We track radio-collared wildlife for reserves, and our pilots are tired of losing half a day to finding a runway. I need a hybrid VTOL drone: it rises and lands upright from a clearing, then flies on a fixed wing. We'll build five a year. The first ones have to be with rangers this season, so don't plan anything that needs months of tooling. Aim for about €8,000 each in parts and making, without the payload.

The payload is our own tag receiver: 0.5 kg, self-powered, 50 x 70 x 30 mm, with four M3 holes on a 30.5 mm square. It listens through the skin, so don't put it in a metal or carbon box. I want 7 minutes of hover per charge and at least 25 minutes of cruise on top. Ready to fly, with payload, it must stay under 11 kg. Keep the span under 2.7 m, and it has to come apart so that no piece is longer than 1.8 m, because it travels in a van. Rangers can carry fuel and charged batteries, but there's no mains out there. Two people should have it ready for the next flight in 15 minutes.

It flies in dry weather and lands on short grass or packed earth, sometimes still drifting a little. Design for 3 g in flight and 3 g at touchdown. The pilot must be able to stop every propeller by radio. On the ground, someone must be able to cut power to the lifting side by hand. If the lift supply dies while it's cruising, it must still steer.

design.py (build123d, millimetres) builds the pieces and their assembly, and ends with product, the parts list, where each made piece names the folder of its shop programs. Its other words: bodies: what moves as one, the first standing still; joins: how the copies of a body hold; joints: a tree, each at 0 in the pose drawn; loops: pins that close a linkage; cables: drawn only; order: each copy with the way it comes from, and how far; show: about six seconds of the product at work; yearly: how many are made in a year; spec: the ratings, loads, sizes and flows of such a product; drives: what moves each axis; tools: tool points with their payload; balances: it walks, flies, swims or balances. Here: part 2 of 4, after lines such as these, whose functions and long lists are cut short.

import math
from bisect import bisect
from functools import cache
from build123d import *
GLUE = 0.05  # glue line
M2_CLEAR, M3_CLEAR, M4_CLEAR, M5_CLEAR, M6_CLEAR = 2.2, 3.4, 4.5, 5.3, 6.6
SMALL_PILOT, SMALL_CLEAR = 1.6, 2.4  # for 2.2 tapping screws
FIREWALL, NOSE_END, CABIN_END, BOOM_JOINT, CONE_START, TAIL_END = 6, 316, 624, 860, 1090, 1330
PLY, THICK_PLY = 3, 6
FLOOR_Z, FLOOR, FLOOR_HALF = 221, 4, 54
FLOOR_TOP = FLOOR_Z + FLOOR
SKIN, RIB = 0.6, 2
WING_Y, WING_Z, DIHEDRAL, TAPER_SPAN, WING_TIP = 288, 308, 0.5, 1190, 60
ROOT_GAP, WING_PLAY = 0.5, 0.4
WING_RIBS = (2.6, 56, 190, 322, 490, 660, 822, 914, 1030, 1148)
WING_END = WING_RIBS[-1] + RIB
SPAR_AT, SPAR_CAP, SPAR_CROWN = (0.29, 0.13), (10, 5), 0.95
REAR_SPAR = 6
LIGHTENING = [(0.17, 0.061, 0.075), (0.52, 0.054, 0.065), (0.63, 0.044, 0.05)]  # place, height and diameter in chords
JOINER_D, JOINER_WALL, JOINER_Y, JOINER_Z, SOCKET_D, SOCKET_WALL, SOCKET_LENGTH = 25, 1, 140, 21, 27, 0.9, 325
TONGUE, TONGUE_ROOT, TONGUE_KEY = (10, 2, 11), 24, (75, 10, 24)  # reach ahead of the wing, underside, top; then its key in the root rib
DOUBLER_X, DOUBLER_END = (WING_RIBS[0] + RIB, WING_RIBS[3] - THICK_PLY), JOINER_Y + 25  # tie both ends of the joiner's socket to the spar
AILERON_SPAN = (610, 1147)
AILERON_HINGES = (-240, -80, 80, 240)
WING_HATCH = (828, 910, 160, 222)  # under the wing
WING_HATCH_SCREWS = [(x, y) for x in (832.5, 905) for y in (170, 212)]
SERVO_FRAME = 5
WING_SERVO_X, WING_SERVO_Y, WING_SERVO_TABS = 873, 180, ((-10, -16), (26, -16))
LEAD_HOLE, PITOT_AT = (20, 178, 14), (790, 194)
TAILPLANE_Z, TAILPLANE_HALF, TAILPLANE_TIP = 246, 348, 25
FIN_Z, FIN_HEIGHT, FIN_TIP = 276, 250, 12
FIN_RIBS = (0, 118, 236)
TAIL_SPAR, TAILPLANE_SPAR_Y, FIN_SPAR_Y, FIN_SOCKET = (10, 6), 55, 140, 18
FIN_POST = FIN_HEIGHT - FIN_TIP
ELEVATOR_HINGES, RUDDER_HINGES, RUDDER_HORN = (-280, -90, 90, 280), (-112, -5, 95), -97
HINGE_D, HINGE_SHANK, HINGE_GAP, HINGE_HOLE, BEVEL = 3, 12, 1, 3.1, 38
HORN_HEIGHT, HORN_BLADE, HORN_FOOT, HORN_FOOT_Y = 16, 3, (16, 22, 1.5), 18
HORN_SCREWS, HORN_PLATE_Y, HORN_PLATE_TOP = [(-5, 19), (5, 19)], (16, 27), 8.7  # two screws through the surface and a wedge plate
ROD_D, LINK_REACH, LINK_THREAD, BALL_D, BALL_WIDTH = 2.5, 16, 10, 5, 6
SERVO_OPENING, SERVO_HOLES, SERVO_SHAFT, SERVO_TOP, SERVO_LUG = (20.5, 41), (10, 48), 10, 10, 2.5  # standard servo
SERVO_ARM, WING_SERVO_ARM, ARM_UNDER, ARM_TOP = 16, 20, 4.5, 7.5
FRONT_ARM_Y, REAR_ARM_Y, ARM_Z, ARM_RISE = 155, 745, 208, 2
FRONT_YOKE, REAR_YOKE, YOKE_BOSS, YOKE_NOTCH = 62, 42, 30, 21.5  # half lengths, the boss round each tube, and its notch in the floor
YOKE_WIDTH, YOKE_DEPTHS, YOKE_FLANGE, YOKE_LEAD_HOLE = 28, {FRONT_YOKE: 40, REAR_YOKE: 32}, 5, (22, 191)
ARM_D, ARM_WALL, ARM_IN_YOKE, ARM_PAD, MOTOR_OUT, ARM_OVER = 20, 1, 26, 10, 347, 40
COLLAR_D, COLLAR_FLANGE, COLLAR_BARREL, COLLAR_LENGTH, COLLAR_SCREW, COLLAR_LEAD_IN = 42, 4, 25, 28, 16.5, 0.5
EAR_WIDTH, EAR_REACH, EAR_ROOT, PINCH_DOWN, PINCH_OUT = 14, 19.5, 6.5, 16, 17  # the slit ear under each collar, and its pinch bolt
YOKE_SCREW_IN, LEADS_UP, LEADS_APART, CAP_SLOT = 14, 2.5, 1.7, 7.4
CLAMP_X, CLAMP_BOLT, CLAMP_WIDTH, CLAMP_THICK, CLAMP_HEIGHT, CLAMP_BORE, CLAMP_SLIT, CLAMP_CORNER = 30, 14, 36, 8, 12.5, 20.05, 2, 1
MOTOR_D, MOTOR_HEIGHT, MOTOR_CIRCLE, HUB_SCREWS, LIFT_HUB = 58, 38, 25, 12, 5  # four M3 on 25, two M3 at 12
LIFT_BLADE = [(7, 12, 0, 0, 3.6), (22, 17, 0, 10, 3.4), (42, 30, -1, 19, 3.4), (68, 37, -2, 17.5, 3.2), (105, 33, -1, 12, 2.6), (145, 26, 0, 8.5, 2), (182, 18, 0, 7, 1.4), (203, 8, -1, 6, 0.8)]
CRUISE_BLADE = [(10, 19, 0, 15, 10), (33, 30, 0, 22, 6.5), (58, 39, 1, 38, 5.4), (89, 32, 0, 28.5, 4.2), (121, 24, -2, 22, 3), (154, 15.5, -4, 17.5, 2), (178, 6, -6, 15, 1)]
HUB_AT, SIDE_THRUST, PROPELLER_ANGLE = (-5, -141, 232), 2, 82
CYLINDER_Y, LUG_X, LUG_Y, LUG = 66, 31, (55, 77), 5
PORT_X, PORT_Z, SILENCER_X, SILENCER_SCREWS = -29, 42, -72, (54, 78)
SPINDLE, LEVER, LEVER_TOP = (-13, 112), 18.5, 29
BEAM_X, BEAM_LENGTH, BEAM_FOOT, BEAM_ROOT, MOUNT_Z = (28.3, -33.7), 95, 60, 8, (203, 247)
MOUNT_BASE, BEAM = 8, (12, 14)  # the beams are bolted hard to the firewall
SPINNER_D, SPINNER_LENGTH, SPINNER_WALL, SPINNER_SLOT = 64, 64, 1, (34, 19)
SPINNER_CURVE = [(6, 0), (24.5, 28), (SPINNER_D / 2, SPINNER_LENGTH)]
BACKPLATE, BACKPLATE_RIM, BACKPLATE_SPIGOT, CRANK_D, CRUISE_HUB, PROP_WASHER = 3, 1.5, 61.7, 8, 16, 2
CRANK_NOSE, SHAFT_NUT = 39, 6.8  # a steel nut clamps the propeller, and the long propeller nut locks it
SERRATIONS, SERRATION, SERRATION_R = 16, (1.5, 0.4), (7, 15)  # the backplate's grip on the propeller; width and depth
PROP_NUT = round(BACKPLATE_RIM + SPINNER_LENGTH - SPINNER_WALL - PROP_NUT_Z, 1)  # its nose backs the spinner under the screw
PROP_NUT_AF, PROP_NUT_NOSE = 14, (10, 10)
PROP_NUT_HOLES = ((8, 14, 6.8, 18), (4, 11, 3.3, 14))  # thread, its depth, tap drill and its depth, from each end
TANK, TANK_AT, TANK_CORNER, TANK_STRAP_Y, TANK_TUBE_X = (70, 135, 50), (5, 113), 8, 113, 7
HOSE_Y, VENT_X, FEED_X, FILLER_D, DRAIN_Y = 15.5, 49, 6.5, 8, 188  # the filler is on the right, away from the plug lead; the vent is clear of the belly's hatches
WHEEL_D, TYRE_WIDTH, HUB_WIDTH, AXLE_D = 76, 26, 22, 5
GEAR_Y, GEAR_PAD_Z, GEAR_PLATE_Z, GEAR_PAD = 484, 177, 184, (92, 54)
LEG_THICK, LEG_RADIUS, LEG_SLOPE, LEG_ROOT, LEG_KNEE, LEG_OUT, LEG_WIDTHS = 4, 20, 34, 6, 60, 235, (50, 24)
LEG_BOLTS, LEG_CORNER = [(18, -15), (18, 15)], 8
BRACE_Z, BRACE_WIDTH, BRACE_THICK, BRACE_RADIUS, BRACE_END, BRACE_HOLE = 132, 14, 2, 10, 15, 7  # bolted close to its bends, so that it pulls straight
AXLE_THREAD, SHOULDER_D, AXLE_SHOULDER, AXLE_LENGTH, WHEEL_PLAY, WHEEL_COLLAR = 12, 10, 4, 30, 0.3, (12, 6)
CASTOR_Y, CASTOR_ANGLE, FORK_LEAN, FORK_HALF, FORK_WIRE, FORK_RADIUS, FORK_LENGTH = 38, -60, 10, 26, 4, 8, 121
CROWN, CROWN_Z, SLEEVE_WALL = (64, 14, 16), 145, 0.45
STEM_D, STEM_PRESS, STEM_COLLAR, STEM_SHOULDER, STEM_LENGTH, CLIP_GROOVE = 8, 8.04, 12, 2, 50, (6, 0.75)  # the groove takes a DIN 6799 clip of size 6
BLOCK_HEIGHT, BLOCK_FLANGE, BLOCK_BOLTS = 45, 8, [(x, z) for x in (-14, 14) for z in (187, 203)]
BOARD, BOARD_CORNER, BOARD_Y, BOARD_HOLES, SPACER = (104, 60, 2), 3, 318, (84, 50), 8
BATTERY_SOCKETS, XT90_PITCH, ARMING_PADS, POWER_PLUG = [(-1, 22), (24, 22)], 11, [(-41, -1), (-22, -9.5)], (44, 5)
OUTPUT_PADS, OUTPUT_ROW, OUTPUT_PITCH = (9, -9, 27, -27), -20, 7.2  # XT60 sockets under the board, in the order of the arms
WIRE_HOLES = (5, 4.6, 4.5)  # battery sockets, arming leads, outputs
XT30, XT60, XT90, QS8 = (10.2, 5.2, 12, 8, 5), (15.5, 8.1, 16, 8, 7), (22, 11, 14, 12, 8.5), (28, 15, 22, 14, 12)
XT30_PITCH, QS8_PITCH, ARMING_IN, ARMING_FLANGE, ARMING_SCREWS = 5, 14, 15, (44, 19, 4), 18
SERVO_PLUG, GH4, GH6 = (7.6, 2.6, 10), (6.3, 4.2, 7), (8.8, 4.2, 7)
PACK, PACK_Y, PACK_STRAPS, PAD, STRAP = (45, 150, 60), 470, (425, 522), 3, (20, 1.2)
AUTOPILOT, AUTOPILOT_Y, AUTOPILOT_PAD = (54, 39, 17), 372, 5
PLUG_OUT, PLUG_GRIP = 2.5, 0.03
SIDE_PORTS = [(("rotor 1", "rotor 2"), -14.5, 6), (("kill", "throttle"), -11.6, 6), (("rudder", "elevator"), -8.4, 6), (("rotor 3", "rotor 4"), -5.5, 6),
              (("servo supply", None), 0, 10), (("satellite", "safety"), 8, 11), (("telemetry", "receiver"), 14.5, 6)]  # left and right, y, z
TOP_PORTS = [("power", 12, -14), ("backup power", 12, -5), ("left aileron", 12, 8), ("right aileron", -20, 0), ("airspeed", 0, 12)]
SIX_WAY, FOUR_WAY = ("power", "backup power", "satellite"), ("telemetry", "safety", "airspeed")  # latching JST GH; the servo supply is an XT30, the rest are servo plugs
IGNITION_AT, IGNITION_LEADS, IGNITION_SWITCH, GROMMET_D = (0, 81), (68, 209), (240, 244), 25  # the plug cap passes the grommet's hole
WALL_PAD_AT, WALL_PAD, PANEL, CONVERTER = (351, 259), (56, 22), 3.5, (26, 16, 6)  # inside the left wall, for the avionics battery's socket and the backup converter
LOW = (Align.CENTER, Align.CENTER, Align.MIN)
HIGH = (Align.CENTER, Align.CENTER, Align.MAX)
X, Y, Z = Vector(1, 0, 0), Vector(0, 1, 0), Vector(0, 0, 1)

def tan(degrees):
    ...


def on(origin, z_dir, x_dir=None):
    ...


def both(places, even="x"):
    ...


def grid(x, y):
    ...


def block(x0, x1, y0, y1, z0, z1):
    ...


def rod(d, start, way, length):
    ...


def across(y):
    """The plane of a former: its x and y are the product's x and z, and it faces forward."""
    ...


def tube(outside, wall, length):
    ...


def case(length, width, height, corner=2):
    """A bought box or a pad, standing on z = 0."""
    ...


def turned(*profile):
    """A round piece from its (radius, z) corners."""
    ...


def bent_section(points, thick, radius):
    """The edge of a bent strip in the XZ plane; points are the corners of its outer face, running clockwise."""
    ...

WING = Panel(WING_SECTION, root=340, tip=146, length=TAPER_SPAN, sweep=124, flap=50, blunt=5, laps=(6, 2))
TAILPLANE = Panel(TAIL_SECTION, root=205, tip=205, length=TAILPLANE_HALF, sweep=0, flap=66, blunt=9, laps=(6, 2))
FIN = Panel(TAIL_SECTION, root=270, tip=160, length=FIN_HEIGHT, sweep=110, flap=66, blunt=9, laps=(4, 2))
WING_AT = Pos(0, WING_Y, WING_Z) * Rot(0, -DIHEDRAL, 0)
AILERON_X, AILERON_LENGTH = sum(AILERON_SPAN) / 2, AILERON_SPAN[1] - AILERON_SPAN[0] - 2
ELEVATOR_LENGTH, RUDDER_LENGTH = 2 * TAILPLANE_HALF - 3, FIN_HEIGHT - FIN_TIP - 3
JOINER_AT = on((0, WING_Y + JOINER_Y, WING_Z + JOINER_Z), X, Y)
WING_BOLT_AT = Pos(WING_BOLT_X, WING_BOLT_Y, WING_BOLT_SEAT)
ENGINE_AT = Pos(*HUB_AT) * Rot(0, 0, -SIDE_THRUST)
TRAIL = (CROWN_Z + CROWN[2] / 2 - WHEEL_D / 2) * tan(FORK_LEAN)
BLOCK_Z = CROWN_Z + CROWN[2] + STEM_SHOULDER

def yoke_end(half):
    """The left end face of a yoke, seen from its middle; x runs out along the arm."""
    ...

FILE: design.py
@cache
def make_shelf():
    with BuildPart() as piece:
        with BuildSketch():
            with Locations((0, -21)):
                RectangleRounded(42, 42, 4)
            with Locations((0, PLY / 2)):
                Rectangle(20, PLY)
        extrude(amount=PLY)
    return piece.part


# ---- Wing

SKIN_SPAN = (WING_RIBS[0], WING_END - 0.1)
SOCKET_AT = WING_AT.inverse() * JOINER_AT
BOLT_IN_WING = WING_AT.inverse() * WING_BOLT_AT
BOLT_ON_TOP = Vector(BOLT_IN_WING.position.X, BOLT_IN_WING.position.Y, 0)
BOLT_ON_TOP += Z * ((WING.point(0, 1) - BOLT_ON_TOP).dot(WING.normals[-1]) / WING.normals[-1].Z)
LOWER_OPENINGS = [(LEAD_HOLE[:2], LEAD_HOLE[2]), ((BOLT_ON_TOP.X, BOLT_ON_TOP.Y), M6_CLEAR + 0.4)]
PITOT_OPENING, BOLT_OPENING = (PITOT_AT, 5.2), 13
CAP_LENGTH = round((WING.point(WING_END - 0.5, *SPAR_AT) - WING.point(WING_RIBS[0] + 0.5, *SPAR_AT)).length - 0.5)
LOWER_CAP_AT = on(WING.point(WING_RIBS[0] + 0.5, SPAR_AT[0]) + Z * (SKIN + GLUE + SPAR_CAP[1] / 2), Z, WING.ruling(SPAR_AT[0]))
UPPER_CAP_AT = on(WING.point(WING_RIBS[0] + 0.5, *SPAR_AT) - Z * (SPAR_CROWN + SPAR_CAP[1] / 2), WING.ruling(*SPAR_AT).cross(Z.cross(WING.ruling(*SPAR_AT))), WING.ruling(*SPAR_AT))
WEB_AT = on(WING.point(0, SPAR_AT[0]), Z, WING.ruling(SPAR_AT[0]))
WEB_FOOT = SKIN + GLUE + SPAR_CAP[1]


def web_top(x):
    return WING.point(x, *SPAR_AT).Z - SPAR_CROWN - SPAR_CAP[1]


def joiner_hole(x):
    centre = (SOCKET_AT * Pos(0, 0, x)).position
    return rod(SOCKET_D + 0.15, (x - 4, centre.Y, centre.Z), X, 8)


@cache
def make_upper_wing_skin():
    with BuildPart() as piece:
        add(WING.skin(*SKIN_SPAN, upper=True))
        with Locations(on(BOLT_ON_TOP, WING.normals[-1])):
            Hole(BOLT_OPENING / 2, 2)
    return piece.part


@cache
def make_lower_wing_skin(pitot=False):
    x0, x1, y0, y1 = WING_HATCH
    with BuildPart() as piece:
        add(WING.skin(*SKIN_SPAN, upper=False))
        add(block(x0, x1, y0, y1, -1, 2), mode=Mode.SUBTRACT)
        for centre, d in LOWER_OPENINGS + [PITOT_OPENING] * pitot:
            with Locations(centre):
                Hole(d / 2, 2)
    return piece.part


@cache
def make_wing_rib(k):
    x = WING_RIBS[k] + RIB / 2
    y, chord, top = WING.point(x, SPAR_AT[0]).Y, WING.chord(x), web_top(x + RIB / 2)
    with BuildPart() as piece:
        add(WING.rib(WING_RIBS[k]))
        with BuildSketch(Plane.YZ.offset(x)):
            with Locations((y, WEB_FOOT - 5), (y, top + 5)):
                Rectangle(SPAR_CAP[0] + 0.3, 10.05)
            if 0 < k < len(WING_RIBS) - 1:
                with Locations((y, 0)):
                    Rectangle(RIB + 0.3, WEB_FOOT + top + 0.2)
            for u, v, d in LIGHTENING[:3 if chord > 250 else 2 if chord > 160 else 1]:
                with Locations(tuple(WING.point(x, u, v))[1:]):
                    Circle(round(d * chord) / 2)
        extrude(amount=RIB, both=True, mode=Mode.SUBTRACT)
        if 0 < k < len(WING_RIBS) - 1:
            add(WING.nose_cut(WING_RIBS[k]), mode=Mode.SUBTRACT)
        if x < SOCKET_LENGTH:
            add(joiner_hole(x), mode=Mode.SUBTRACT)
    return piece.part


@cache
def make_socket_doubler(start):
    """A thick part-rib round the joiner's socket. Its nose lies between the spar's caps, against the web."""
    x = start + THICK_PLY
    y, top = WING.point(x, SPAR_AT[0]).Y, web_top(x)
    with BuildPart() as piece:
        extrude(WING.section(x, SKIN + GLUE, WING.flap), THICK_PLY, dir=-X)
        add(block(start - 1, x + 1, y + RIB / 2 + GLUE, DOUBLER_END, -1, 60), mode=Mode.INTERSECT)
        with BuildSketch(Plane.YZ.offset(x)):
            with Locations((y, WEB_FOOT - 5), (y, top + 5)):
                Rectangle(SPAR_CAP[0] + 0.2, 10.05)
        extrude(amount=-THICK_PLY, mode=Mode.SUBTRACT)
        add(joiner_hole(x - THICK_PLY / 2), mode=Mode.SUBTRACT)
    return piece.part


def tongue_seat(grow):
    """The nose of the root rib and the key behind it, which the tongue takes up."""
    end, low, high = TONGUE_KEY
    return block(0, 5, -20, TONGUE_ROOT + grow, -5, 60) + block(0, 5, 0, end + grow, low - grow, high + grow)


@cache
def make_root_rib():
    with BuildPart() as piece:
        extrude(WING.section(ROOT_GAP + RIB, 0, WING.blunt), RIB, dir=-X)
        add(tongue_seat(2 * GLUE), mode=Mode.SUBTRACT)
        add(joiner_hole(ROOT_GAP + RIB / 2), mode=Mode.SUBTRACT)
    return piece.part


@cache
def make_wing_tongue():
    """The wing's front fixing: an aluminium plate, keyed into the root rib and bonded to the rib beside it."""
    reach, low, high = TONGUE
    with BuildPart() as piece:
        extrude(WING.section(ROOT_GAP + RIB, 0, WING.blunt), RIB, dir=-X)
        add(tongue_seat(0), mode=Mode.INTERSECT)
        with BuildSketch(Plane.YZ.offset(ROOT_GAP)):
            Polygon((TONGUE_ROOT, low), (TONGUE_ROOT, high), (2 - reach, high), (-reach, high - 1), (-reach, low + 1), (2 - reach, low), align=None)
        extrude(amount=RIB)
    return piece.part


@cache
def make_shear_web():
    stretch = 1 / WING.ruling(SPAR_AT[0]).X
    x0, x1 = WING_RIBS[0] + RIB + 0.1, WING_RIBS[-1] - 0.1
    with BuildPart() as piece:
        with BuildSketch(Plane.XZ):
            Polygon((x0 * stretch, WEB_FOOT), (x1 * stretch, WEB_FOOT), (x1 * stretch, web_top(x1)), (x0 * stretch, web_top(x0)), align=None)
            with Locations(*[((x + RIB / 2) * stretch, (WEB_FOOT + web_top(x + RIB)) / 2) for x in WING_RIBS[1:-1]]):
                Rectangle(RIB + 0.3, 30, align=(Align.CENTER, Align.MIN), mode=Mode.SUBTRACT)
        extrude(amount=RIB / 2, both=True)
    return piece.part


def hinged_strip(outline, start, end, hinges=(), depth=0):
    """A strip of one section along a hinge line, drilled for the hinges' shanks."""
    with BuildPart() as piece:
        with BuildSketch(Plane.YZ.offset(start)):
            Polygon(*outline, align=None)
        extrude(amount=end - start)
        for x in hinges:
            add(rod(HINGE_HOLE, (x, 0, 0), Y * depth, abs(depth)), mode=Mode.SUBTRACT)
    return piece.part


def control_surface(panel, length, hinges, horn):
    strip = hinged_strip(panel.surface(), -length / 2, length / 2, hinges, HINGE_SHANK + 1)
    with BuildPart() as piece:
        add(strip)
        with Locations(*[panel.underside(horn) * Pos(x, y, 0) for x, y in HORN_SCREWS]):
            Hole(M2_CLEAR / 2, HORN_PLATE_TOP)
    return piece.part


def along_hinge(x):
    """How far along the aileron's hinge a wing station lies from the aileron's middle."""
    return round((x - AILERON_X) / WING.ruling(1).X, 1)


WING_REAR_SPAR = (along_hinge(WING_RIBS[0] + 0.6), along_hinge(WING_END - 0.2))
TRAILING_EDGE = (along_hinge(WING_RIBS[0]), along_hinge(AILERON_SPAN[0]) - 1)
TRAILING_MITRE = round(WING.ruling(1).get_angle(X), 1)


# The leading edge strips: the middle and the length of each; the swept ones end between their end ribs
WING_NOSE, TAILPLANE_NOSE, FIN_NOSE = ((WING_RIBS[0] + WING_END) / 2, 1149), (0, 2 * TAILPLANE_HALF), (FIN_POST / 2, 249)


@cache
def make_leading_edge(panel, length):
    return hinged_strip(panel.leading_edge(), -length / 2, length / 2)


@cache
def make_wing_rear_spar():
    return hinged_strip(WING.rear_spar(), *WING_REAR_SPAR, AILERON_HINGES, -HINGE_SHANK)


@cache
def make_trailing_edge():
    strip = hinged_strip(WING.trailing_edge(), TRAILING_EDGE[0] - 10, TRAILING_EDGE[1])
    with BuildPart() as piece:
        add(strip)
        split(bisect_by=Plane((TRAILING_EDGE[0], 0, 0), z_dir=(1, tan(TRAILING_MITRE), 0)), keep=Keep.TOP)
    return piece.part


@cache
def make_aileron():
    return control_surface(WING, AILERON_LENGTH, AILERON_HINGES, 0)


def tip_cap(panel, x, reach, centre):
    """A hollow cap that rounds off a surface beyond its last rib."""
    def shrunk(face, reach):
        about = panel.point(x, *centre)
        steps = ((0, 1), (0.35, 0.96), (0.65, 0.87), (0.88, 0.72), (1, 0.55))
        return Solid.make_loft([Pos(X * reach * t) * face.outer_wire().scale(f, about=about) for t, f in steps])

    with BuildPart() as piece:
        add(shrunk(panel.section(x, 0, panel.blunt), reach))
        add(Pos(-0.1, 0, 0) * shrunk(panel.section(x, 1.6, panel.flap + REAR_SPAR), reach - 1.5), mode=Mode.SUBTRACT)
    return piece.part


@cache
def make_wing_tip():
    return tip_cap(WING, WING_END, WING_TIP, (0.5, 0.06))


@cache
def make_wing_bolt_block():
    x0, bolt = WING_RIBS[0] + RIB + GLUE, BOLT_IN_WING.position
    with BuildPart() as piece:
        add(WING.solid(x0, bolt.X + 12, SKIN + GLUE, WING.flap + REAR_SPAR + GLUE))
        split(bisect_by=across(bolt.Y - 14), keep=Keep.BOTTOM)
        with Locations(BOLT_IN_WING):
            Cylinder(5.5, 15, align=LOW, mode=Mode.SUBTRACT)
            Hole(M6_CLEAR / 2, 12)
    return piece.part


@cache
def make_servo_frame():
    x0, x1, y0, y1 = WING_HATCH
    with BuildPart() as piece:
        with BuildSketch():
            with Locations(((WING_RIBS[6] + RIB + WING_RIBS[7]) / 2, (y0 + y1) / 2 + 1.5)):
                Rectangle(WING_RIBS[7] - WING_RIBS[6] - RIB - 0.2, y1 - y0 + 9)
            with Locations(((x0 + x1) / 2 - 1, (y0 + y1) / 2 - 1)):
                RectangleRounded(x1 - x0 - 20, y1 - y0 - 12, 3, mode=Mode.SUBTRACT)
            with Locations(*WING_HATCH_SCREWS):
                Circle(SMALL_PILOT / 2 + 0.05, mode=Mode.SUBTRACT)
        extrude(amount=SERVO_FRAME)
    return piece.part


WING_SERVO_SCREWS = [(WING_SERVO_X + along, WING_SERVO_Y + off) for off, along in WING_SERVO_TABS]
WING_HATCH_THICK = 1.6


@cache
def make_wing_hatch():
    x0, x1, y0, y1 = WING_HATCH
    with BuildPart() as piece:
        with BuildSketch(Plane.XY.offset(SKIN)):
            with Locations(((x0 + x1) / 2, (y0 + y1) / 2)):
                RectangleRounded(x1 - x0 - 0.6, y1 - y0 - 0.6, 2)
            with Locations((WING_SERVO_X + (ARM_UNDER + ARM_TOP) / 2, WING_SERVO_Y)):
                RectangleRounded(6, 28, 2, mode=Mode.SUBTRACT)
            with Locations(*WING_HATCH_SCREWS):
                Circle(SMALL_CLEAR / 2, mode=Mode.SUBTRACT)
        extrude(amount=-WING_HATCH_THICK)
        with Locations(*[(x, y, SKIN) for x, y in WING_SERVO_SCREWS]):
            Cylinder(2.8, 4.2, align=LOW)
            Cylinder(SMALL_PILOT / 2 + 0.05, 12, mode=Mode.SUBTRACT)
    return piece.part


# ---- Tail

TAILPLANE_SKIN, FIN_SKIN = (0.1 - TAILPLANE_HALF, TAILPLANE_HALF - 0.1), (0.1, FIN_HEIGHT - FIN_TIP - 0.1)


@cache
def make_tail_skin(panel, span, upper):
    with BuildPart() as piece:
        add(panel.skin(*span, upper))
    return piece.part


@cache
def make_tail_rib(panel, x, spar_y):
    with BuildPart() as piece:
        add(panel.rib(x))
        if panel is TAILPLANE or x in FIN_RIBS[1:-1]:
            add(panel.nose_cut(x), mode=Mode.SUBTRACT)
        with BuildSketch(Plane.YZ.offset(x)):
            with Locations((spar_y, 0)):
                Rectangle(TAIL_SPAR[0] + 0.1, TAIL_SPAR[1] + 0.1)
        extrude(amount=RIB, mode=Mode.SUBTRACT)
    return piece.part


@cache
def make_tailplane_rear_spar():
    return hinged_strip(TAILPLANE.rear_spar(), -TAILPLANE_HALF, TAILPLANE_HALF, ELEVATOR_HINGES, -HINGE_SHANK)


@cache
def make_fin_post():
    return hinged_strip(FIN.rear_spar(), -FIN_POST / 2, FIN_POST / 2, RUDDER_HINGES, -HINGE_SHANK)


@cache
def make_elevator():
    return control_surface(TAILPLANE, ELEVATOR_LENGTH, ELEVATOR_HINGES, 0)


@cache
def make_rudder():
    return control_surface(FIN, RUDDER_LENGTH, RUDDER_HINGES, RUDDER_HORN)


@cache
def make_tailplane_tip():
    return tip_cap(TAILPLANE, TAILPLANE_HALF, TAILPLANE_TIP, (0.35, 0))


@cache
def make_fin_tip():
    return tip_cap(FIN, FIN_HEIGHT - FIN_TIP, FIN_TIP, (0.65, 0))


@cache
def make_horn():
    with BuildPart() as piece:
        with BuildSketch(Plane.YZ):
            Polygon((7, 0), (24, 0), (24, 1.5), (2, HORN_HEIGHT + 3), (-2.8, HORN_HEIGHT - 2), align=None)
            with Locations((0, HORN_HEIGHT)):
                Circle(3.8)
                Circle(M2_CLEAR / 2, mode=Mode.SUBTRACT)
        extrude(amount=HORN_BLADE / 2, both=True)
        with Locations((0, HORN_FOOT_Y, 0)):
            Box(*HORN_FOOT, align=LOW)
        with Locations(*HORN_SCREWS):
            Hole(M2_CLEAR / 2, HORN_FOOT[2] + 1)
    return piece.part


@cache
def make_horn_plate(panel):
    """A wedge on the surface's far face, which gives the horn's nuts a square seat; it lies as the horn does."""
    sharp_end = (panel.flap - HINGE_GAP) * math.cos(math.radians(panel.wedge))
    with BuildPart() as piece:
        with BuildSketch(Plane.YZ):
            Polygon(*[(y, -HORN_PLATE_TOP) for y in HORN_PLATE_Y], *[(y, (y - sharp_end) * tan(2 * panel.wedge)) for y in HORN_PLATE_Y[::-1]], align=None)
        extrude(amount=HORN_FOOT[0] / 2, both=True)
        with Locations(*HORN_SCREWS):
            Hole(M2_CLEAR / 2, HORN_PLATE_TOP + 1)
    return piece.part


# ---- Lift arms

@cache
def make_yoke(half):
    # Carries a pair of arms across the fuselage, under the floor
    top, middle = FLOOR_Z - ARM_Z, half - ARM_IN_YOKE - 1
    high, bottom = 2 * top, top - YOKE_DEPTHS[half]
    with BuildPart() as piece:
        with BuildSketch(Plane.XZ):
            Polygon((half + 1, top), (-half - 1, top), (-half - 1, -top), (-middle - 4, bottom), (middle + 4, bottom), (half + 1, -top), align=None)
        extrude(amount=YOKE_WIDTH / 2, both=True)
        with Locations((half - 9, 0, 0), (9 - half, 0, 0)):
            Box(20, COLLAR_D, high)
        for end in both([yoke_end(half)], "y"):
            add(end * rod(YOKE_BOSS, (0, 0, 0), -X, ARM_IN_YOKE + 1))
        # the leads come in between the tubes' ends, from the side that faces the cabin
        add(block(-middle, middle, -ARM_D / 2, YOKE_BOSS, bottom + YOKE_FLANGE, top - YOKE_FLANGE), mode=Mode.SUBTRACT)
        if half == FRONT_YOKE:
            with BuildSketch(Plane.XZ), Locations((YOKE_LEAD_HOLE[0], YOKE_LEAD_HOLE[1] - ARM_Z)):
                SlotOverall(14, 9)  # way for the ignition's leads
            extrude(amount=YOKE_WIDTH, mode=Mode.SUBTRACT)
        for end in both([yoke_end(half)], "y"):
            add(end * block(0, 5, -30, 30, -20, 20), mode=Mode.SUBTRACT)
            with Locations(end * on((0, 0, 0), X)):
                CounterSinkHole(ARM_D / 2 + 0.1, ARM_D / 2 + 0.8, ARM_IN_YOKE + 2, 90)
            with Locations(*[end * on((0, y, 0), X) for y in (-COLLAR_SCREW, COLLAR_SCREW)]):
                Hole(2, 8)
        with Locations(*[(x, y, high / 2) for x, y in grid(2 * (half - YOKE_SCREW_IN), 2 * COLLAR_SCREW)]):
            Hole(2, 8)
    return piece.part


ARM_LENGTH = ARM_IN_YOKE + MOTOR_OUT + ARM_OVER


@cache
def make_tube_cap():
    """Keeps the three leads off the arm's edge; it is slotted, and goes on over them."""
    bore, spigot = ARM_D / 2 - 2.3, ARM_D / 2 - ARM_WALL - 0.08
    with BuildPart() as piece:
        add(turned((0, 0), (bore, 0), (bore, -6), (spigot - 0.4, -6), (spigot, -5.5), (spigot, 0), (ARM_D / 2, 0), (ARM_D / 2, 1.5), (0, 1.5)))
        with BuildSketch():
            SlotCenterPoint((ARM_D / 2, 0), (-1, 0), CAP_SLOT)
        extrude(amount=7, both=True, mode=Mode.SUBTRACT)
    return piece.part


@cache
def collar_barrel():
    """The outline of the collar's barrel and its ear, which points along -x."""
    with BuildSketch() as outline:
        Circle(COLLAR_BARREL / 2)
        Rectangle(EAR_REACH, EAR_WIDTH, align=(Align.MAX, Align.CENTER))
        fillet(outline.vertices().filter_by_position(Axis.X, -COLLAR_BARREL / 2, -1), EAR_ROOT)
        fillet(outline.vertices().group_by(Axis.X)[0], CLAMP_CORNER)
    return outline.sketch


@cache
def make_arm_collar():
    """Slit from end to end, so that its pinch bolt draws it tight on the arm."""
    barrel = collar_barrel()
    with BuildPart() as piece:
        Cylinder(COLLAR_D / 2, COLLAR_FLANGE, align=LOW)
        extrude(barrel, COLLAR_LENGTH)
        with Locations((0, 0, COLLAR_LENGTH)):
            CounterSinkHole(CLAMP_BORE / 2, CLAMP_BORE / 2 + COLLAR_LEAD_IN, COLLAR_LENGTH, 90)
        Box(COLLAR_D, CLAMP_SLIT, COLLAR_LENGTH, align=(Align.MAX, Align.CENTER, Align.MIN), mode=Mode.SUBTRACT)
        with Locations((0, COLLAR_SCREW, 0), (0, -COLLAR_SCREW, 0)):
            Hole(M3_CLEAR / 2, COLLAR_FLANGE + 1)
        with Locations(on((-PINCH_DOWN, 0, PINCH_OUT), Y)):
            Hole(M3_CLEAR / 2, EAR_WIDTH)
    return piece.part


@cache
def make_tube_clamp():
    with BuildPart() as piece:
        with BuildSketch(Plane.YZ):
            RectangleRounded(CLAMP_WIDTH, 2 * CLAMP_HEIGHT, CLAMP_CORNER)
            Circle(CLAMP_BORE / 2, mode=Mode.SUBTRACT)
            Rectangle(CLAMP_WIDTH, CLAMP_SLIT, align=(Align.MIN, Align.CENTER), mode=Mode.SUBTRACT)
        extrude(amount=CLAMP_THICK / 2, both=True)
        with Locations((0, CLAMP_BOLT, 0), (0, -CLAMP_BOLT, 0)):
            Hole(M3_CLEAR / 2, CLAMP_HEIGHT + 1)
    return piece.part


CLAMP_BOLTS = grid(2 * CLAMP_X, 2 * CLAMP_BOLT)
MOTOR_SCREWS = grid(*[MOTOR_CIRCLE / math.sqrt(2)] * 2)


@cache
def make_mount_plate(size, motor):
    with BuildPart() as piece:
        with BuildSketch():
            RectangleRounded(size[0], size[1], 4)
            with Locations(*CLAMP_BOLTS, *MOTOR_SCREWS * motor):
                Circle(M3_CLEAR / 2, mode=Mode.SUBTRACT)
            if motor:
                Circle(5, mode=Mode.SUBTRACT)
        extrude(amount=size[2])
    return piece.part


MOTOR_BEARINGS = (4, 25)


@cache
def make_motor_stator():
    with BuildPart() as piece:
        add(turned((5, 0), (27, 0), (28, 1), (28, 5), (8.5, 5), (8.5, 30), (6.5, 30), (6.5, 25), (5.5, 25), (5.5, 9), (6.5, 9), (6.5, 4), (5, 4)))
        with BuildSketch(Plane.XY.offset(11)):  # twelve wound teeth
            Circle(25)
            with PolarLocations(19, 12):
                Rectangle(8, 3, mode=Mode.SUBTRACT)
            with PolarLocations(24, 12):
                Rectangle(4, 1.6, mode=Mode.SUBTRACT)
            Circle(8, mode=Mode.SUBTRACT)
        extrude(amount=15)
        with Locations(*MOTOR_SCREWS):
            Hole(1.5, 5)
        with PolarLocations(20.5, 4):
            Hole(4, 5)
    return piece.part


@cache
def make_motor_bell():
    r = MOTOR_D / 2
    with BuildPart() as piece:
        add(turned((0, 2), (4, 2), (4, 3.9), (2.98, 3.9), (2.98, 30.1), (4, 30.1), (4, 32), (r - 3, 32), (r - 1.5, 30), (r - 1.5, 6), (r, 6), (r, 32), (r - 3, 35),
                   (10, 35), (10, MOTOR_HEIGHT), (2, MOTOR_HEIGHT), (2, MOTOR_HEIGHT + 4), (0, MOTOR_HEIGHT + 4)))
        with Locations((0, 0, 18.5)), PolarLocations(26.6, 14):  # magnets
            Box(2.4, 8, 15)
        with Locations((0, 0, 35)), PolarLocations(18, 6):
            Hole(5.5, 3.5)
        with Locations(*[(x, 0, MOTOR_HEIGHT) for x in (-HUB_SCREWS / 2, HUB_SCREWS / 2)]):
            Hole(1.5, 6.5)
    return piece.part


def blade(rows, z):
    """A right-handed blade along x that pulls toward z."""
    foil = [(0.5, 0), (0.36, 0.45), (0.1, 0.62), (-0.25, 0.4), (-0.5, 0), (-0.25, -0.16), (0.1, -0.36), (0.36, -0.34)]
    wires = []
    for r, chord, lead, angle, thick in rows:
        points = [Vector(r, lead, z) + Vector(0, u * chord, v * thick).rotate(Axis.X, angle) for u, v in foil]
        wires.append(Wire([Edge.make_spline(side, parameters=list(range(5))) for side in (points[:5], points[4:] + points[:1])]))
    return Solid.make_loft(wires)


def propeller(rows, hub_d, hub, holes):
    one = blade(rows, hub / 2)
    with BuildPart() as piece:
        Cylinder(hub_d / 2, hub, align=LOW)
        add(one)
        add(one.rotate(Axis.Z, 180))
        for x, d in holes:
            with Locations((x, 0, 0)):
                Hole(d / 2, hub + 1)
    return piece.part


@cache
def make_lift_propeller():
    return propeller(LIFT_BLADE, 21, LIFT_HUB, [(0, 4.1), (-HUB_SCREWS / 2, 3.2), (HUB_SCREWS / 2, 3.2)])


# ---- Engine, propeller and tank

@cache
def make_cruise_propeller():
    return propeller(CRUISE_BLADE, 32, CRUISE_HUB, [(0, CRANK_D + 0.1)])


ENGINE_BEARINGS = (14, 40)
ENGINE_BOLTS = [(x, y) for x in (-LUG_X, LUG_X) for y in LUG_Y]


@cache
def make_engine():
    aft = on((0, 0, 0), Y, X)
    with BuildPart() as piece:
        add(aft * turned((0, 13), (15, 13), (15, 24), (17, 43), (24, 45.5), (24, 86), (21, 88), (19, 100), (0, 100)))
        with Locations((0, CYLINDER_Y, 0)):
            Cylinder(19.5, 72, align=LOW)
            with Locations(*[(0, 0, z) for z in range(26, 72, 5)]):
                add(case(54, 50, 1.6, 12))
            with Locations(*[(x, 0, 72) for x in (-21, -16, -11, 11, 16, 21)]):
                Box(1.6, 36, 8, align=LOW)
            with Locations((0, 0, 72)):
                Cylinder(7, 8, align=LOW)
        add(block(-LUG_X - 5, LUG_X + 5, LUG_Y[0] - 5, LUG_Y[1] + 5, 0, LUG))
        add(block(PORT_X, -15, SILENCER_SCREWS[0] - 5, SILENCER_SCREWS[1] + 5, PORT_Z - 9, PORT_Z + 9))
        # carburettor with its fuel nipple, and the ignition's sensor
        add(block(-18, 18, 99, 124, -16, 17))
        add(block(4, 12, 108, 118, 16, 25))
        add(rod(4, (8, 117, 21), Y, 8))
        add(block(12, 21, 15, 25, 2, 10))
        add(rod(7, (*SPINDLE, 16), Z, LEVER_TOP - 19.1))
        add(aft * turned((0, 12), (12, 12), (12, 20), (7, 20), (7, 40), (12, 40), (12, 46), (7, 46), (7, 52), (20, 52), (20, 83), (0, 83)), mode=Mode.SUBTRACT)
        add(rod(14, (0, 81, 0), Y, 50), mode=Mode.SUBTRACT)
        add(rod(31, (0, CYLINDER_Y, 10), Z, 56), mode=Mode.SUBTRACT)
        add(rod(13, (0, CYLINDER_Y, PORT_Z), -X, 40), mode=Mode.SUBTRACT)
        add(rod(4.1, (*SPINDLE, 0), Z, 30), mode=Mode.SUBTRACT)
        add(rod(6.2, (*SPINDLE, 3.9), Z, 2.2), mode=Mode.SUBTRACT)
        for y in SILENCER_SCREWS:
            add(rod(4, (PORT_X, y, PORT_Z), X, 9), mode=Mode.SUBTRACT)
        with Locations(*ENGINE_BOLTS):
            Hole(M4_CLEAR / 2, LUG + 1)
    return piece.part


@cache
def make_crankshaft():
    with BuildPart() as piece:
        add(turned((0, -62), (19, -62), (19, -53), (6.5, -53), (6.5, -46.1), (5.98, -46.1), (5.98, -13.9), (7.5, -13.9), (7.5, -12), (16, -12), (16, 0),
                   (CRANK_D / 2, 0), (CRANK_D / 2, CRANK_NOSE), (0, CRANK_NOSE)))
        with PolarLocations(12, 24):  # the drive hub's knurled face
            Box(9, 1, 0.8, mode=Mode.SUBTRACT)
    return piece.part


@cache
def make_throttle_lever():
    with BuildPart() as piece:
        with BuildSketch(Plane.XY.offset(LEVER_TOP)):
            SlotCenterPoint((LEVER / 2, 0), (LEVER, 0), 7)
            with Locations((LEVER, 0)):
                Circle(1, mode=Mode.SUBTRACT)
        extrude(amount=-3)
        add(turned((0, 4), (3, 4), (3, 6), (2, 6), (2, LEVER_TOP - 1), (0, LEVER_TOP - 1)))
    return piece.part


@cache
def make_silencer():
    with BuildPart() as piece:
        add(Pos(SILENCER_X + 15.5, CYLINDER_Y, 26) * case(31, 42, 40, 3))
        add(block(SILENCER_X + 30, PORT_X, SILENCER_SCREWS[0] - 5, SILENCER_SCREWS[1] + 5, PORT_Z - 9, PORT_Z + 9))
        add(rod(16, (SILENCER_X + 14, CYLINDER_Y + 10, 60), Z, 34))
        add(Pos(SILENCER_X + 15.5, CYLINDER_Y, 27.5) * case(28, 39, 37), mode=Mode.SUBTRACT)
        add(rod(13.5, (SILENCER_X + 14, CYLINDER_Y + 10, 55), Z, 40), mode=Mode.SUBTRACT)
        add(rod(13, (PORT_X, CYLINDER_Y, PORT_Z), -X, 20), mode=Mode.SUBTRACT)
        for y in SILENCER_SCREWS:
            add(rod(7.5, (SILENCER_X, y, PORT_Z), X, 32))
            add(rod(M4_CLEAR, (SILENCER_X, y, PORT_Z), X, 50), mode=Mode.SUBTRACT)
    return piece.part


@cache
def make_plug_cap():
    with BuildPart() as piece:
        add(turned((0, 80), (8, 80), (8, 90), (6.5, 92), (6.5, 98), (4.5, 100), (0, 100)))
        add(rod(8, (0, 0, 94), X, 15))
    return piece.part


BEAM_PLACES = [Pos(x, 0, HUB_AT[2]) for x in BEAM_X]


def beam_holes(k):
    """The engine sits askew on its beams by its side thrust."""
    lugs = [(BEAM_PLACES[k].inverse() * ENGINE_AT * Pos((LUG_X, -LUG_X)[k], y, 0)).position for y in LUG_Y]
    return [(round(p.X, 1), round(p.Y, 1), 0) for p in lugs], [(0, -MOUNT_BASE, z - HUB_AT[2]) for z in MOUNT_Z]


@cache
def beam_blank():
    wide, high = BEAM
    with BuildPart() as piece:
        with BuildSketch(Plane.YZ) as outline:
            with Locations((0, -high / 2)):
                Rectangle(BEAM_LENGTH, high, align=(Align.MAX, Align.CENTER))
                Rectangle(MOUNT_BASE, BEAM_FOOT, align=(Align.MAX, Align.CENTER))
            roots = outline.vertices().filter_by_position(Axis.X, -MOUNT_BASE - 1, 1 - MOUNT_BASE).sort_by(Axis.Y)[1:3]
            fillet(roots, BEAM_ROOT)
        extrude(amount=wide / 2, both=True)
    return piece.part


@cache
def make_engine_beam(k):
    lugs, feet = beam_holes(k)
    with BuildPart() as piece:
        add(beam_blank())
        with Locations(*lugs):
            Hole(M4_CLEAR / 2, BEAM[1] + 1)
        with Locations(*[on(foot, Y) for foot in feet]):
            Hole(M4_CLEAR / 2, MOUNT_BASE + 1)
    return piece.part


def spinner_inside():
    """Three points of the spinner's inner curve, from the nose."""
    outer = Edge.make_three_point_arc(*SPINNER_CURVE)
    centre, r = outer.arc_center, outer.radius - SPINNER_WALL
    return [(centre.X + math.sqrt(r * r - (z - centre.Y) ** 2), z) for z in (SPINNER_WALL, SPINNER_LENGTH / 2, SPINNER_LENGTH)]


@cache
def make_spinner():
    inner, hole = spinner_inside(), M4_CLEAR / 2
    with BuildPart() as piece:
        with BuildSketch(Plane.XZ):
            with BuildLine():
                ThreePointArc(*SPINNER_CURVE)
                ThreePointArc(*inner)
                Line(SPINNER_CURVE[-1], inner[-1])
                Polyline(inner[0], (hole, SPINNER_WALL), (hole, 0), SPINNER_CURVE[0])
            make_face()
        revolve(axis=Axis.Z)
        with Locations((0, 0, SPINNER_LENGTH)):
            Box(2 * SPINNER_D, SPINNER_SLOT[0], 2 * SPINNER_SLOT[1], mode=Mode.SUBTRACT)
    return piece.part


BACKPLATE_PROFILE = ((CRANK_D / 2 + 0.05, 0), (SPINNER_D / 2, 0), (SPINNER_D / 2, BACKPLATE_RIM), (BACKPLATE_SPIGOT / 2, BACKPLATE_RIM), (BACKPLATE_SPIGOT / 2, BACKPLATE - 0.4), (BACKPLATE_SPIGOT / 2 - 0.4, BACKPLATE), (CRANK_D / 2 + 0.05, BACKPLATE))


@cache
def make_spinner_backplate():
    (wide, deep), (inner, outer) = SERRATION, SERRATION_R
    with BuildPart() as piece:
        add(turned(*BACKPLATE_PROFILE))
        with BuildSketch(Plane.XY.offset(BACKPLATE)), PolarLocations((inner + outer) / 2, SERRATIONS):
            SlotCenterToCenter(outer - inner, wide)
        extrude(amount=-deep, mode=Mode.SUBTRACT)
    return piece.part

@cache
def make_propeller_nut():
    r, foot = PROP_NUT_NOSE[0] / 2, PROP_NUT - PROP_NUT_NOSE[1]
    with BuildPart() as piece:
        with BuildSketch():
            RegularPolygon(PROP_NUT_AF / 2, 6, major_radius=False)
        extrude(amount=foot)
        add(turned((0, foot), (r, foot), (r, PROP_NUT - 0.5), (r - 0.5, PROP_NUT), (0, PROP_NUT)))
        for z, (d, depth, drill, drilled) in zip((0, PROP_NUT), PROP_NUT_HOLES):
            with Locations((0, 0, z)):
                Hole(d / 2, depth)
                Hole(drill / 2, drilled)
    return piece.part


@cache
def make_tank():
    wide, long, high = TANK
    with BuildPart() as piece:
        with BuildSketch(Plane.XZ):
            RectangleRounded(wide, high, TANK_CORNER)
        extrude(amount=long / 2, both=True)
        add(rod(26, (0, 1 - long / 2, 0), -Y, 9))
        with BuildSketch(Plane.XZ):
            RectangleRounded(wide - 2, high - 2, TANK_CORNER - 1)
        extrude(amount=long / 2 - 1, both=True, mode=Mode.SUBTRACT)
        add(rod(22, (0, 0, 0), -Y, long), mode=Mode.SUBTRACT)
    return piece.part


@cache
def make_tank_stopper():
    """Bung and cap with three tubes: the filler's, which also drains the tank, the feed with its weighted felt pickup, and the vent."""
    mouth = -TANK[1] / 2 - 8
    with BuildPart() as piece:
        add(on((0, mouth, 0), Y) * turned((0, -2), (13, -2), (13, 0), (11, 0), (11, 10), (0, 10)))
        for x in (-TANK_TUBE_X, 0, TANK_TUBE_X):
            add(rod(3.2, (x, mouth - 9, 0), Y, 26))
        pickup = Vector(0, 104, -15)
        add(rod(4.5, (0, mouth + 14, 0), pickup, pickup.length))
        add(rod(9, Vector(0, mouth + 14, 0) + pickup * 0.98, pickup, 16))
        for side in (-1, 1):
            add(rod(2.8, (side * TANK_TUBE_X, mouth + 15, 0), (0, 1, 1.4 * side), 26))
    return piece.part


FILLER_NIPPLE = 18


def make_fuel_filler():
    """Body, hose barb and plug."""
    r = FILLER_D / 2
    return turned((0, -FILLER_NIPPLE), (1.6, -FILLER_NIPPLE), (2.1, -15), (1.7, -15), (1.7, -10), (r, -10), (r, 0), (r + 2, 0), (r + 2, 1.5), (r - 1, 1.5), (r - 1, 3), (r, 3), (r, 5), (0, 5))


@cache
def make_strap(width, height, corner):
    """A hook-and-loop strap round what stands on the floor; z = 0 is the middle of its height."""
    with BuildPart() as piece:
        with BuildSketch(Plane.XZ) as loop:
            Rectangle(width + 2 * STRAP[1], height + 2 * STRAP[1])
            fillet(loop.vertices().group_by(Axis.Y)[-1], corner + STRAP[1])
        extrude(amount=STRAP[0] / 2, both=True)
        with BuildSketch(Plane.XZ) as room:
            Rectangle(width, height)
            fillet(room.vertices().group_by(Axis.Y)[-1], corner)
        extrude(amount=STRAP[0], both=True, mode=Mode.SUBTRACT)
    return piece.part


# ---- Landing gear

LEG_CORNERS = [(LEG_ROOT, GEAR_PAD_Z), (LEG_KNEE, GEAR_PAD_Z), (LEG_OUT, GEAR_PAD_Z - (LEG_OUT - LEG_KNEE) * tan(LEG_SLOPE)), (LEG_OUT, WHEEL_D / 2 - LEG_WIDTHS[1] / 2)]
LEG_SLOPE_AT = Pos(LEG_KNEE, 0, GEAR_PAD_Z) * Rot(0, LEG_SLOPE, 0)
LEG_RUN = (LEG_OUT - LEG_KNEE) / math.cos(math.radians(LEG_SLOPE))
LEG_TAPER = ((LEG_RADIUS + LEG_THICK) * tan(LEG_SLOPE / 2), LEG_RUN - (LEG_RADIUS + LEG_THICK) * tan((90 - LEG_SLOPE) / 2))
BRACE_ON_LEG = (GEAR_PAD_Z - BRACE_Z) / math.sin(math.radians(LEG_SLOPE)) - LEG_THICK / tan(LEG_SLOPE)
BRACE_CORNERS = [(p.X, p.Z) for p in ((LEG_SLOPE_AT * Pos(BRACE_ON_LEG + s, 0, -LEG_THICK)).position for s in (0, BRACE_END))]
BRACE_BOLT_AT = LEG_SLOPE_AT * Pos(BRACE_ON_LEG + BRACE_HOLE, 0, 0)


@cache
def make_main_leg():
    wide, narrow = (w / 2 for w in LEG_WIDTHS)
    section = bent_section(LEG_CORNERS, LEG_THICK, LEG_RADIUS)
    with BuildPart() as piece:
        extrude(section, wide, both=True)
        with BuildSketch(Plane(LEG_SLOPE_AT)):
            Polygon((LEG_TAPER[0], wide), (LEG_TAPER[1], narrow), (LEG_RUN + 40, narrow), (LEG_RUN + 40, wide + 1), (LEG_TAPER[0], wide + 1), align=None)
            mirror(about=Plane.XZ)
        extrude(amount=50, both=True, mode=Mode.SUBTRACT)
        fillet(piece.edges().filter_by(Axis.X).group_by(Axis.Z)[0], LEG_CORNER)
        with Locations(*[(x, y, GEAR_PAD_Z) for x, y in LEG_BOLTS]):
            Hole(M4_CLEAR / 2, LEG_THICK + 1)
        with Locations(BRACE_BOLT_AT):
            Hole(M3_CLEAR / 2, LEG_THICK + 1)
        with Locations(on((LEG_OUT, 0, WHEEL_D / 2), X)):
            Hole(M5_CLEAR / 2, LEG_THICK + 1)
    return piece.part


@cache
def make_gear_brace():
    section = bent_section([(-x, z) for x, z in BRACE_CORNERS[::-1]] + BRACE_CORNERS, BRACE_THICK, BRACE_RADIUS)
    with BuildPart() as piece:
        extrude(section, BRACE_WIDTH / 2, both=True)
        with Locations(*both([BRACE_BOLT_AT])):
            Hole(M3_CLEAR / 2, 10)
    return piece.part


AXLE_END = AXLE_SHOULDER + AXLE_LENGTH
AXLE_PROFILE = ((0, -AXLE_THREAD), (AXLE_D / 2 - 0.5, -AXLE_THREAD), (AXLE_D / 2, 0.5 - AXLE_THREAD), (AXLE_D / 2, 0), (SHOULDER_D / 2, 0), (SHOULDER_D / 2, AXLE_SHOULDER),
                (AXLE_D / 2, AXLE_SHOULDER), (AXLE_D / 2, AXLE_END - 0.5), (AXLE_D / 2 - 0.5, AXLE_END), (0, AXLE_END))
CLIP_Z = STEM_SHOULDER + BLOCK_HEIGHT + 0.3
STEM_END = STEM_SHOULDER + STEM_LENGTH
STEM_PROFILE = ((0, -CROWN[2]), (STEM_PRESS / 2 - 0.5, -CROWN[2]), (STEM_PRESS / 2, 1 - CROWN[2]), (STEM_PRESS / 2, 0), (STEM_COLLAR / 2, 0), (STEM_COLLAR / 2, STEM_SHOULDER), (STEM_D / 2, STEM_SHOULDER),
                (STEM_D / 2, CLIP_Z), (CLIP_GROOVE[0] / 2, CLIP_Z), (CLIP_GROOVE[0] / 2, CLIP_Z + CLIP_GROOVE[1]), (STEM_D / 2, CLIP_Z + CLIP_GROOVE[1]), (STEM_D / 2, STEM_END - 0.5), (STEM_D / 2 - 0.5, STEM_END), (0, STEM_END))


@cache
def make_wheel_collar():
    d, long = WHEEL_COLLAR
    with BuildPart() as piece:
        Cylinder(d / 2, long, align=LOW)
        Hole(AXLE_D / 2 + 0.05, long)
        add(rod(3, (0, 0, long / 2), X, d), mode=Mode.SUBTRACT)
    return piece.part


@cache
def make_wheel_hub():
    half, bore = HUB_WIDTH / 2, AXLE_D / 2 + 0.1
    with BuildPart() as piece:
        add(turned((bore, -half), (5, -half), (5, 4 - half), (14, 4 - half), (15, 1 - half), (17, 1 - half), (17, half - 1), (15, half - 1), (14, half - 4), (5, half - 4), (5, half), (bore, half)))
        with PolarLocations(9.5, 5):
            Hole(2.8, half)
    return piece.part


@cache
def make_tyre():
    with BuildPart() as piece:
        with BuildSketch(Plane.XZ) as section:
            with Locations(((17 + WHEEL_D / 2) / 2, 0)):
                Rectangle(WHEEL_D / 2 - 17, TYRE_WIDTH)
            fillet(section.vertices().group_by(Axis.X)[-1], 12)
            fillet(section.vertices().group_by(Axis.X)[0], 4)
        revolve(axis=Axis.Z)
    return piece.part


FORK_FOOT, SLEEVE, SLEEVE_HOLE = 0.5, 2 * (FORK_HALF - FORK_RADIUS), 3.2
WIRE_SEAT = FORK_LENGTH - TRAIL / math.sin(math.radians(FORK_LEAN))  # the wires stand on the floors of their holes, this far over the crown's middle
SLEEVE_SCREW = HUB_WIDTH / 2 + WHEEL_PLAY + WHEEL_COLLAR[1] / 2


@cache
def make_axle_sleeve():
    """Joins the feet of the fork's wires; the collars' set screws pass through it and grip them."""
    with BuildPart() as piece:
        with Locations((0, 0, -SLEEVE / 2)):
            add(tube(AXLE_D, SLEEVE_WALL, SLEEVE))
        for side in (-1, 1):
            add(rod(SLEEVE_HOLE, (0, 0, side * SLEEVE_SCREW), X, AXLE_D), mode=Mode.SUBTRACT)
    return piece.part


@cache
def make_fork_wire():
    with BuildPart() as piece:
        with BuildLine():
            FilletPolyline((FORK_FOOT, 0, 0), (FORK_HALF, 0, 0), (FORK_HALF, 0, FORK_LENGTH), radius=FORK_RADIUS)
        with BuildSketch(Plane.YZ.offset(FORK_FOOT)):
            Circle(FORK_WIRE / 2)
        sweep()
    return piece.part


@cache
def make_fork_crown():
    with BuildPart() as piece:
        Box(*CROWN)
        Hole(STEM_D / 2, CROWN[2])
        for side in (-1, 1):
            with Locations(Pos(side * FORK_HALF, 0, 0) * Rot(FORK_LEAN, 0, 0) * Pos(0, 0, WIRE_SEAT)):
                Cylinder(FORK_WIRE / 2 + 0.05, CROWN[2], align=HIGH, mode=Mode.SUBTRACT)
            add(rod(3, (side * FORK_HALF, 0, 0), X * side, CROWN[0]), mode=Mode.SUBTRACT)
    return piece.part


@cache
def make_nose_gear_block():
    top = BLOCK_Z + BLOCK_HEIGHT
    with BuildPart() as piece:
        add(rod(16, (0, CASTOR_Y, BLOCK_Z), Z, BLOCK_HEIGHT))
        add(block(-19, 19, FIREWALL, FIREWALL + BLOCK_FLANGE, 182, top))
        add(block(-4, 4, FIREWALL, CASTOR_Y, 174, top))
        add(block(-8, 8, FIREWALL, CASTOR_Y, 173, 176))  # closes the notch in the belly
        with Locations(on((0, CASTOR_Y, BLOCK_Z), -Z)):
            CounterSinkHole(STEM_D / 2 + 0.15, STEM_D / 2 + 0.6, BLOCK_HEIGHT, 90)
        with Locations(*[on((x, FIREWALL, z), Y) for x, z in BLOCK_BOLTS]):
            Hole(M3_CLEAR / 2, BLOCK_FLANGE + 1)
    return piece.part


# ---- Servos, hinges and links

def output_room(z):
    return turned((0, z - 6.1), (4.1, z - 6.1), (4.1, z - 2.9), (2.95, z - 2.9), (2.95, z + 1), (0, z + 1))


@cache
def make_servo_case():
    with BuildPart() as piece:
        add(Pos(0, 0, -27) * case(20, 40, 27 + SERVO_TOP, 1.5))
        add(case(18, 54, SERVO_LUG))
        with Locations(*grid(*SERVO_HOLES)):
            Hole(SMALL_CLEAR / 2, 5)
        add(Pos(0, -SERVO_SHAFT, 0) * output_room(SERVO_TOP), mode=Mode.SUBTRACT)
    return piece.part


@cache
def make_wing_servo_case():
    with BuildPart() as piece:
        add(Pos(0, 8, -33) * case(10, 30, 33, 1))
        for y, z in WING_SERVO_TABS:
            with Locations(on((0, y, z), X, Y)):
                Box(7, 8, 2)
                Hole(SMALL_CLEAR / 2, 2)
        add(output_room(0), mode=Mode.SUBTRACT)
    return piece.part


@cache
def make_servo_output(reach):
    with BuildPart() as piece:
        add(turned((0, -6), (4, -6), (4, -3), (2.9, -3), (2.9, 1.5), (4.5, 1.5), (4.5, ARM_TOP), (0, ARM_TOP)))
        with BuildSketch(Plane.XY.offset(ARM_UNDER)):
            SlotCenterPoint((reach / 2, 0), (reach, 0), 6)
            with Locations((reach, 0)):
                Circle(1, mode=Mode.SUBTRACT)
        extrude(amount=ARM_TOP - ARM_UNDER)
    return piece.part


@cache
def make_hinge_fork():
    with BuildPart() as piece:
        add(on((0, 0, 0), -Y, X) * knuckle())
        Box(1.2, 3.4, 4, mode=Mode.SUBTRACT)
        add(rod(0.9, (-1, 0, 0), X, 2))
    return piece.part


@cache
def make_hinge_tongue():
    with BuildPart() as piece:
        add(rod(HINGE_D, (0, 1.7, 0), Y, HINGE_SHANK - 1.7))
        with BuildSketch(Plane.YZ):
            SlotCenterPoint((1.5, 0), (3, 0), 2.2)
            Circle(0.5, mode=Mode.SUBTRACT)
        extrude(amount=0.55, both=True)
    return piece.part


@cache
def knuckle():
    r = HINGE_D / 2
    with BuildPart() as piece:
        with BuildSketch(Plane.XZ):
            with BuildLine():
                Polyline((r, 0), (r, HINGE_SHANK - 1), (r - 0.7, HINGE_SHANK), (0, HINGE_SHANK), (0, -r))
                RadiusArc((0, -r), (r, 0), -r)
            make_face()
        revolve(axis=Axis.Z)
    return piece.part


@cache
def make_link_ball():
    with BuildPart() as piece:
        Sphere(BALL_D / 2)
        Cylinder(1.55, BALL_WIDTH)
        Hole(1.03, BALL_WIDTH)
    return piece.part


@cache
def make_link_socket():
    with BuildPart() as piece:
        Cylinder(4, 3)
        add(block(2, 6, -1.9, 1.9, -1.2, 1.2))
        add(rod(4.6, (5, 0, 0), X, LINK_REACH - 5))
        Sphere(BALL_D / 2 + 0.04, mode=Mode.SUBTRACT)
        add(rod(ROD_D, (LINK_REACH, 0, 0), -X, LINK_THREAD), mode=Mode.SUBTRACT)
    return piece.part


@cache
def make_pushrod(length):
    with BuildPart() as piece:
        Cylinder(ROD_D / 2, length, align=LOW)
    return piece.part


# ---- Electrics

AUTOPILOT_AT = Pos(0, AUTOPILOT_Y, FLOOR_TOP + AUTOPILOT_PAD)
PORTS = {
    **{name: AUTOPILOT_AT * on((side * (AUTOPILOT[0] / 2 + PLUG_OUT), y, z), X * side, Z) for names, y, z in SIDE_PORTS for name, side in zip(names, (1, -1)) if name},
    **{name: AUTOPILOT_AT * Pos(x, y, AUTOPILOT[2] + PLUG_OUT) for name, x, y in TOP_PORTS}}


@cache
def make_power_board():
    with BuildPart() as piece:
        with BuildSketch():
            RectangleRounded(BOARD[0], BOARD[1], BOARD_CORNER)
            with Locations(*grid(*BOARD_HOLES)):
                Circle(1.6, mode=Mode.SUBTRACT)
            sockets = [(x + side * XT90_PITCH / 2, y) for x, y in BATTERY_SOCKETS for side in (-1, 1)]
            outputs = [(x + side * OUTPUT_PITCH / 2, OUTPUT_ROW) for x in OUTPUT_PADS for side in (-1, 1)]
            for places, d in zip((sockets, ARMING_PADS, outputs), WIRE_HOLES):
                with Locations(*places):
                    Circle(d / 2, mode=Mode.SUBTRACT)
        extrude(amount=BOARD[2])
    return piece.part


@cache
def make_current_sensor():
    with BuildPart() as piece:
        add(case(18, 18, 10))
        Hole(4.6, 11)
    return piece.part


@cache
def keyed(kind, inset, height):
    """A power connector's body, keyed by the two cut corners at its minus end."""
    wide, thick = kind[:2]
    with BuildPart() as piece:
        with BuildSketch() as outline:
            Rectangle(wide - 2 * inset, thick - 2 * inset)
            chamfer(outline.vertices().group_by(Axis.X)[-1], thick / 4 - inset / 2)
        extrude(amount=height)
    return piece.part


@cache
def make_power_socket(kind):
    long, _, engaged = kind[2:]
    with BuildPart() as piece:
        add(keyed(kind, 0, long))
        add(Pos(0, 0, long - engaged - 0.5) * keyed(kind, 1, long), mode=Mode.SUBTRACT)
    return piece.part


@cache
def make_arming_socket():
    """It goes into the wall from inside, its leads already soldered on; z = 0 is the wall's outer face."""
    socket = make_power_socket(QS8)
    with BuildPart() as piece:
        add(Pos(0, 0, -PANEL - ARMING_FLANGE[2]) * case(*ARMING_FLANGE))
        add(Pos(0, 0, -ARMING_IN) * keyed(QS8, 0.5, QS8[2]), mode=Mode.SUBTRACT)
        add(Pos(0, 0, -ARMING_IN) * socket)
        with Locations((-ARMING_SCREWS, 0), (ARMING_SCREWS, 0)):
            Hole(1.5, ARMING_IN)
    return piece.part


@cache
def make_power_plug(kind, grip=PLUG_GRIP):
    """z = 0 is the mouth of its socket."""
    body, engaged = kind[3:]
    with BuildPart() as piece:
        add(keyed(kind, 0, body))
        add(Pos(0, 0, -engaged) * keyed(kind, 1 - grip / 2, engaged + 0.5))
    return piece.part


@cache
def make_lead_plug(kind, grip=PLUG_GRIP):
    """A signal plug, keyed by its cut corners; its lead leaves at z = 0."""
    wide, thick, long = kind
    with BuildPart() as piece:
        with BuildSketch() as outline:
            Rectangle(wide + grip, thick + grip)
            chamfer(outline.vertices().group_by(Axis.Y)[-1], 0.7)
        extrude(amount=-long)
    return piece.part


THREE_WAY = [name for name in PORTS if name not in (*SIX_WAY, *FOUR_WAY, "servo supply")]
SERVO_SUPPLY_AT = PORTS["servo supply"] * Pos(0, 0, -PLUG_OUT)


@cache
def make_autopilot():
    """Its two power inputs feed it through ideal diodes, so that either one keeps it running."""
    with BuildPart() as piece:
        add(case(*AUTOPILOT, 3))
        for names, kind in ((THREE_WAY, SERVO_PLUG), (FOUR_WAY, GH4), (SIX_WAY, GH6)):
            for name in names:
                add(AUTOPILOT_AT.inverse() * PORTS[name] * make_lead_plug(kind, 0), mode=Mode.SUBTRACT)
        add(AUTOPILOT_AT.inverse() * SERVO_SUPPLY_AT * make_power_plug(XT30, 0), mode=Mode.SUBTRACT)
    return piece.part


@cache
def make_battery(size, cells, end):
    """A pack with the plug of its balance lead tucked against one end."""
    wide, long, high = size
    with BuildPart() as piece:
        add(case(*size, 3))
        with Locations((-wide / 5 * (end > 0), end * long / 2, 0.55 * high)):
            Box(2.5 * (cells + 2), 6, 8)
    return piece.part


@cache
def make_grommet():
    """Slit, so that it goes round leads that are already through the wall."""
    r = GROMMET_D / 2
    with BuildPart() as piece:
        add(turned((6, -4.5), (r, -4.5), (r + 0.8, -3), (r, -3), (r, 1), (r + 2, 1), (r + 2, 2.5), (6, 2.5)))
        Box(GROMMET_D, 0.3, 12, align=(Align.MIN, Align.CENTER, Align.CENTER), mode=Mode.SUBTRACT)
    return piece.part


def make_antenna():
    return turned((0, -6), (3.15, -6), (3.15, 0), (4.5, 0), (4.5, 12), (3.5, 48), (2, 50), (0, 50))


@cache
def make_pitot_probe():
    with BuildPart() as piece:
        with BuildLine():
            FilletPolyline((0, 0, 5), (0, 0, -13), (0, -45, -13), radius=8)
        with BuildSketch(Plane.XY.offset(5)):
            Circle(2.5)
        sweep()
        Cylinder(8, 1.5, align=HIGH)
    return piece.part


@cache
def make_rocker_switch():
    with BuildPart() as piece:
        Box(19, 12.7, 11, align=HIGH)
        Box(7.8, 4.8, 17.1, align=HIGH)
        Box(21, 15, 2, align=LOW)
        with BuildSketch(Plane.XZ):
            Polygon((-8.3, 2), (8.3, 2), (8.3, 5.1), (-8.3, 2.6), align=None)
        extrude(amount=5, both=True)
    return piece.part


@cache
def make_push_switch():
    return turned((0, -14), (3.55, -14), (3.55, 0), (5, 0), (5, 1.5), (2.5, 1.5), (2.5, 4), (0, 4))


# ---- Fasteners

@cache
def cap_screw(d, length):
    head, key = {2: (3.8, 1.5), 3: (5.5, 2.5), 4: (7, 3), 6: (10, 5)}[d]
    with BuildPart() as piece:
        add(turned((0, -length), (d * 0.38, -length), (d / 2, d * 0.12 - length), (d / 2, 0), (head / 2, 0), (head / 2, d * 0.9), (head / 2 - d * 0.1, d), (0, d)))
        with BuildSketch(Plane.XY.offset(d)):
            RegularPolygon(key / 2, 6, major_radius=False)
        extrude(amount=-d * 0.55, mode=Mode.SUBTRACT)
    return piece.part


@cache
def button_screw(d, length):
    r, high = d * 0.95, d * 0.55
    with BuildPart() as piece:
        add(turned((0, -length), (d * 0.38, -length), (d / 2, d * 0.12 - length), (d / 2, 0), (r, 0), (r, high * 0.15), (r * 0.85, high * 0.55), (r * 0.45, high), (0, high)))
        with BuildSketch(Plane.XY.offset(high)):
            RegularPolygon({3: 1, 4: 1.25}[d], 6, major_radius=False)
        extrude(amount=-high * 0.6, mode=Mode.SUBTRACT)
    return piece.part
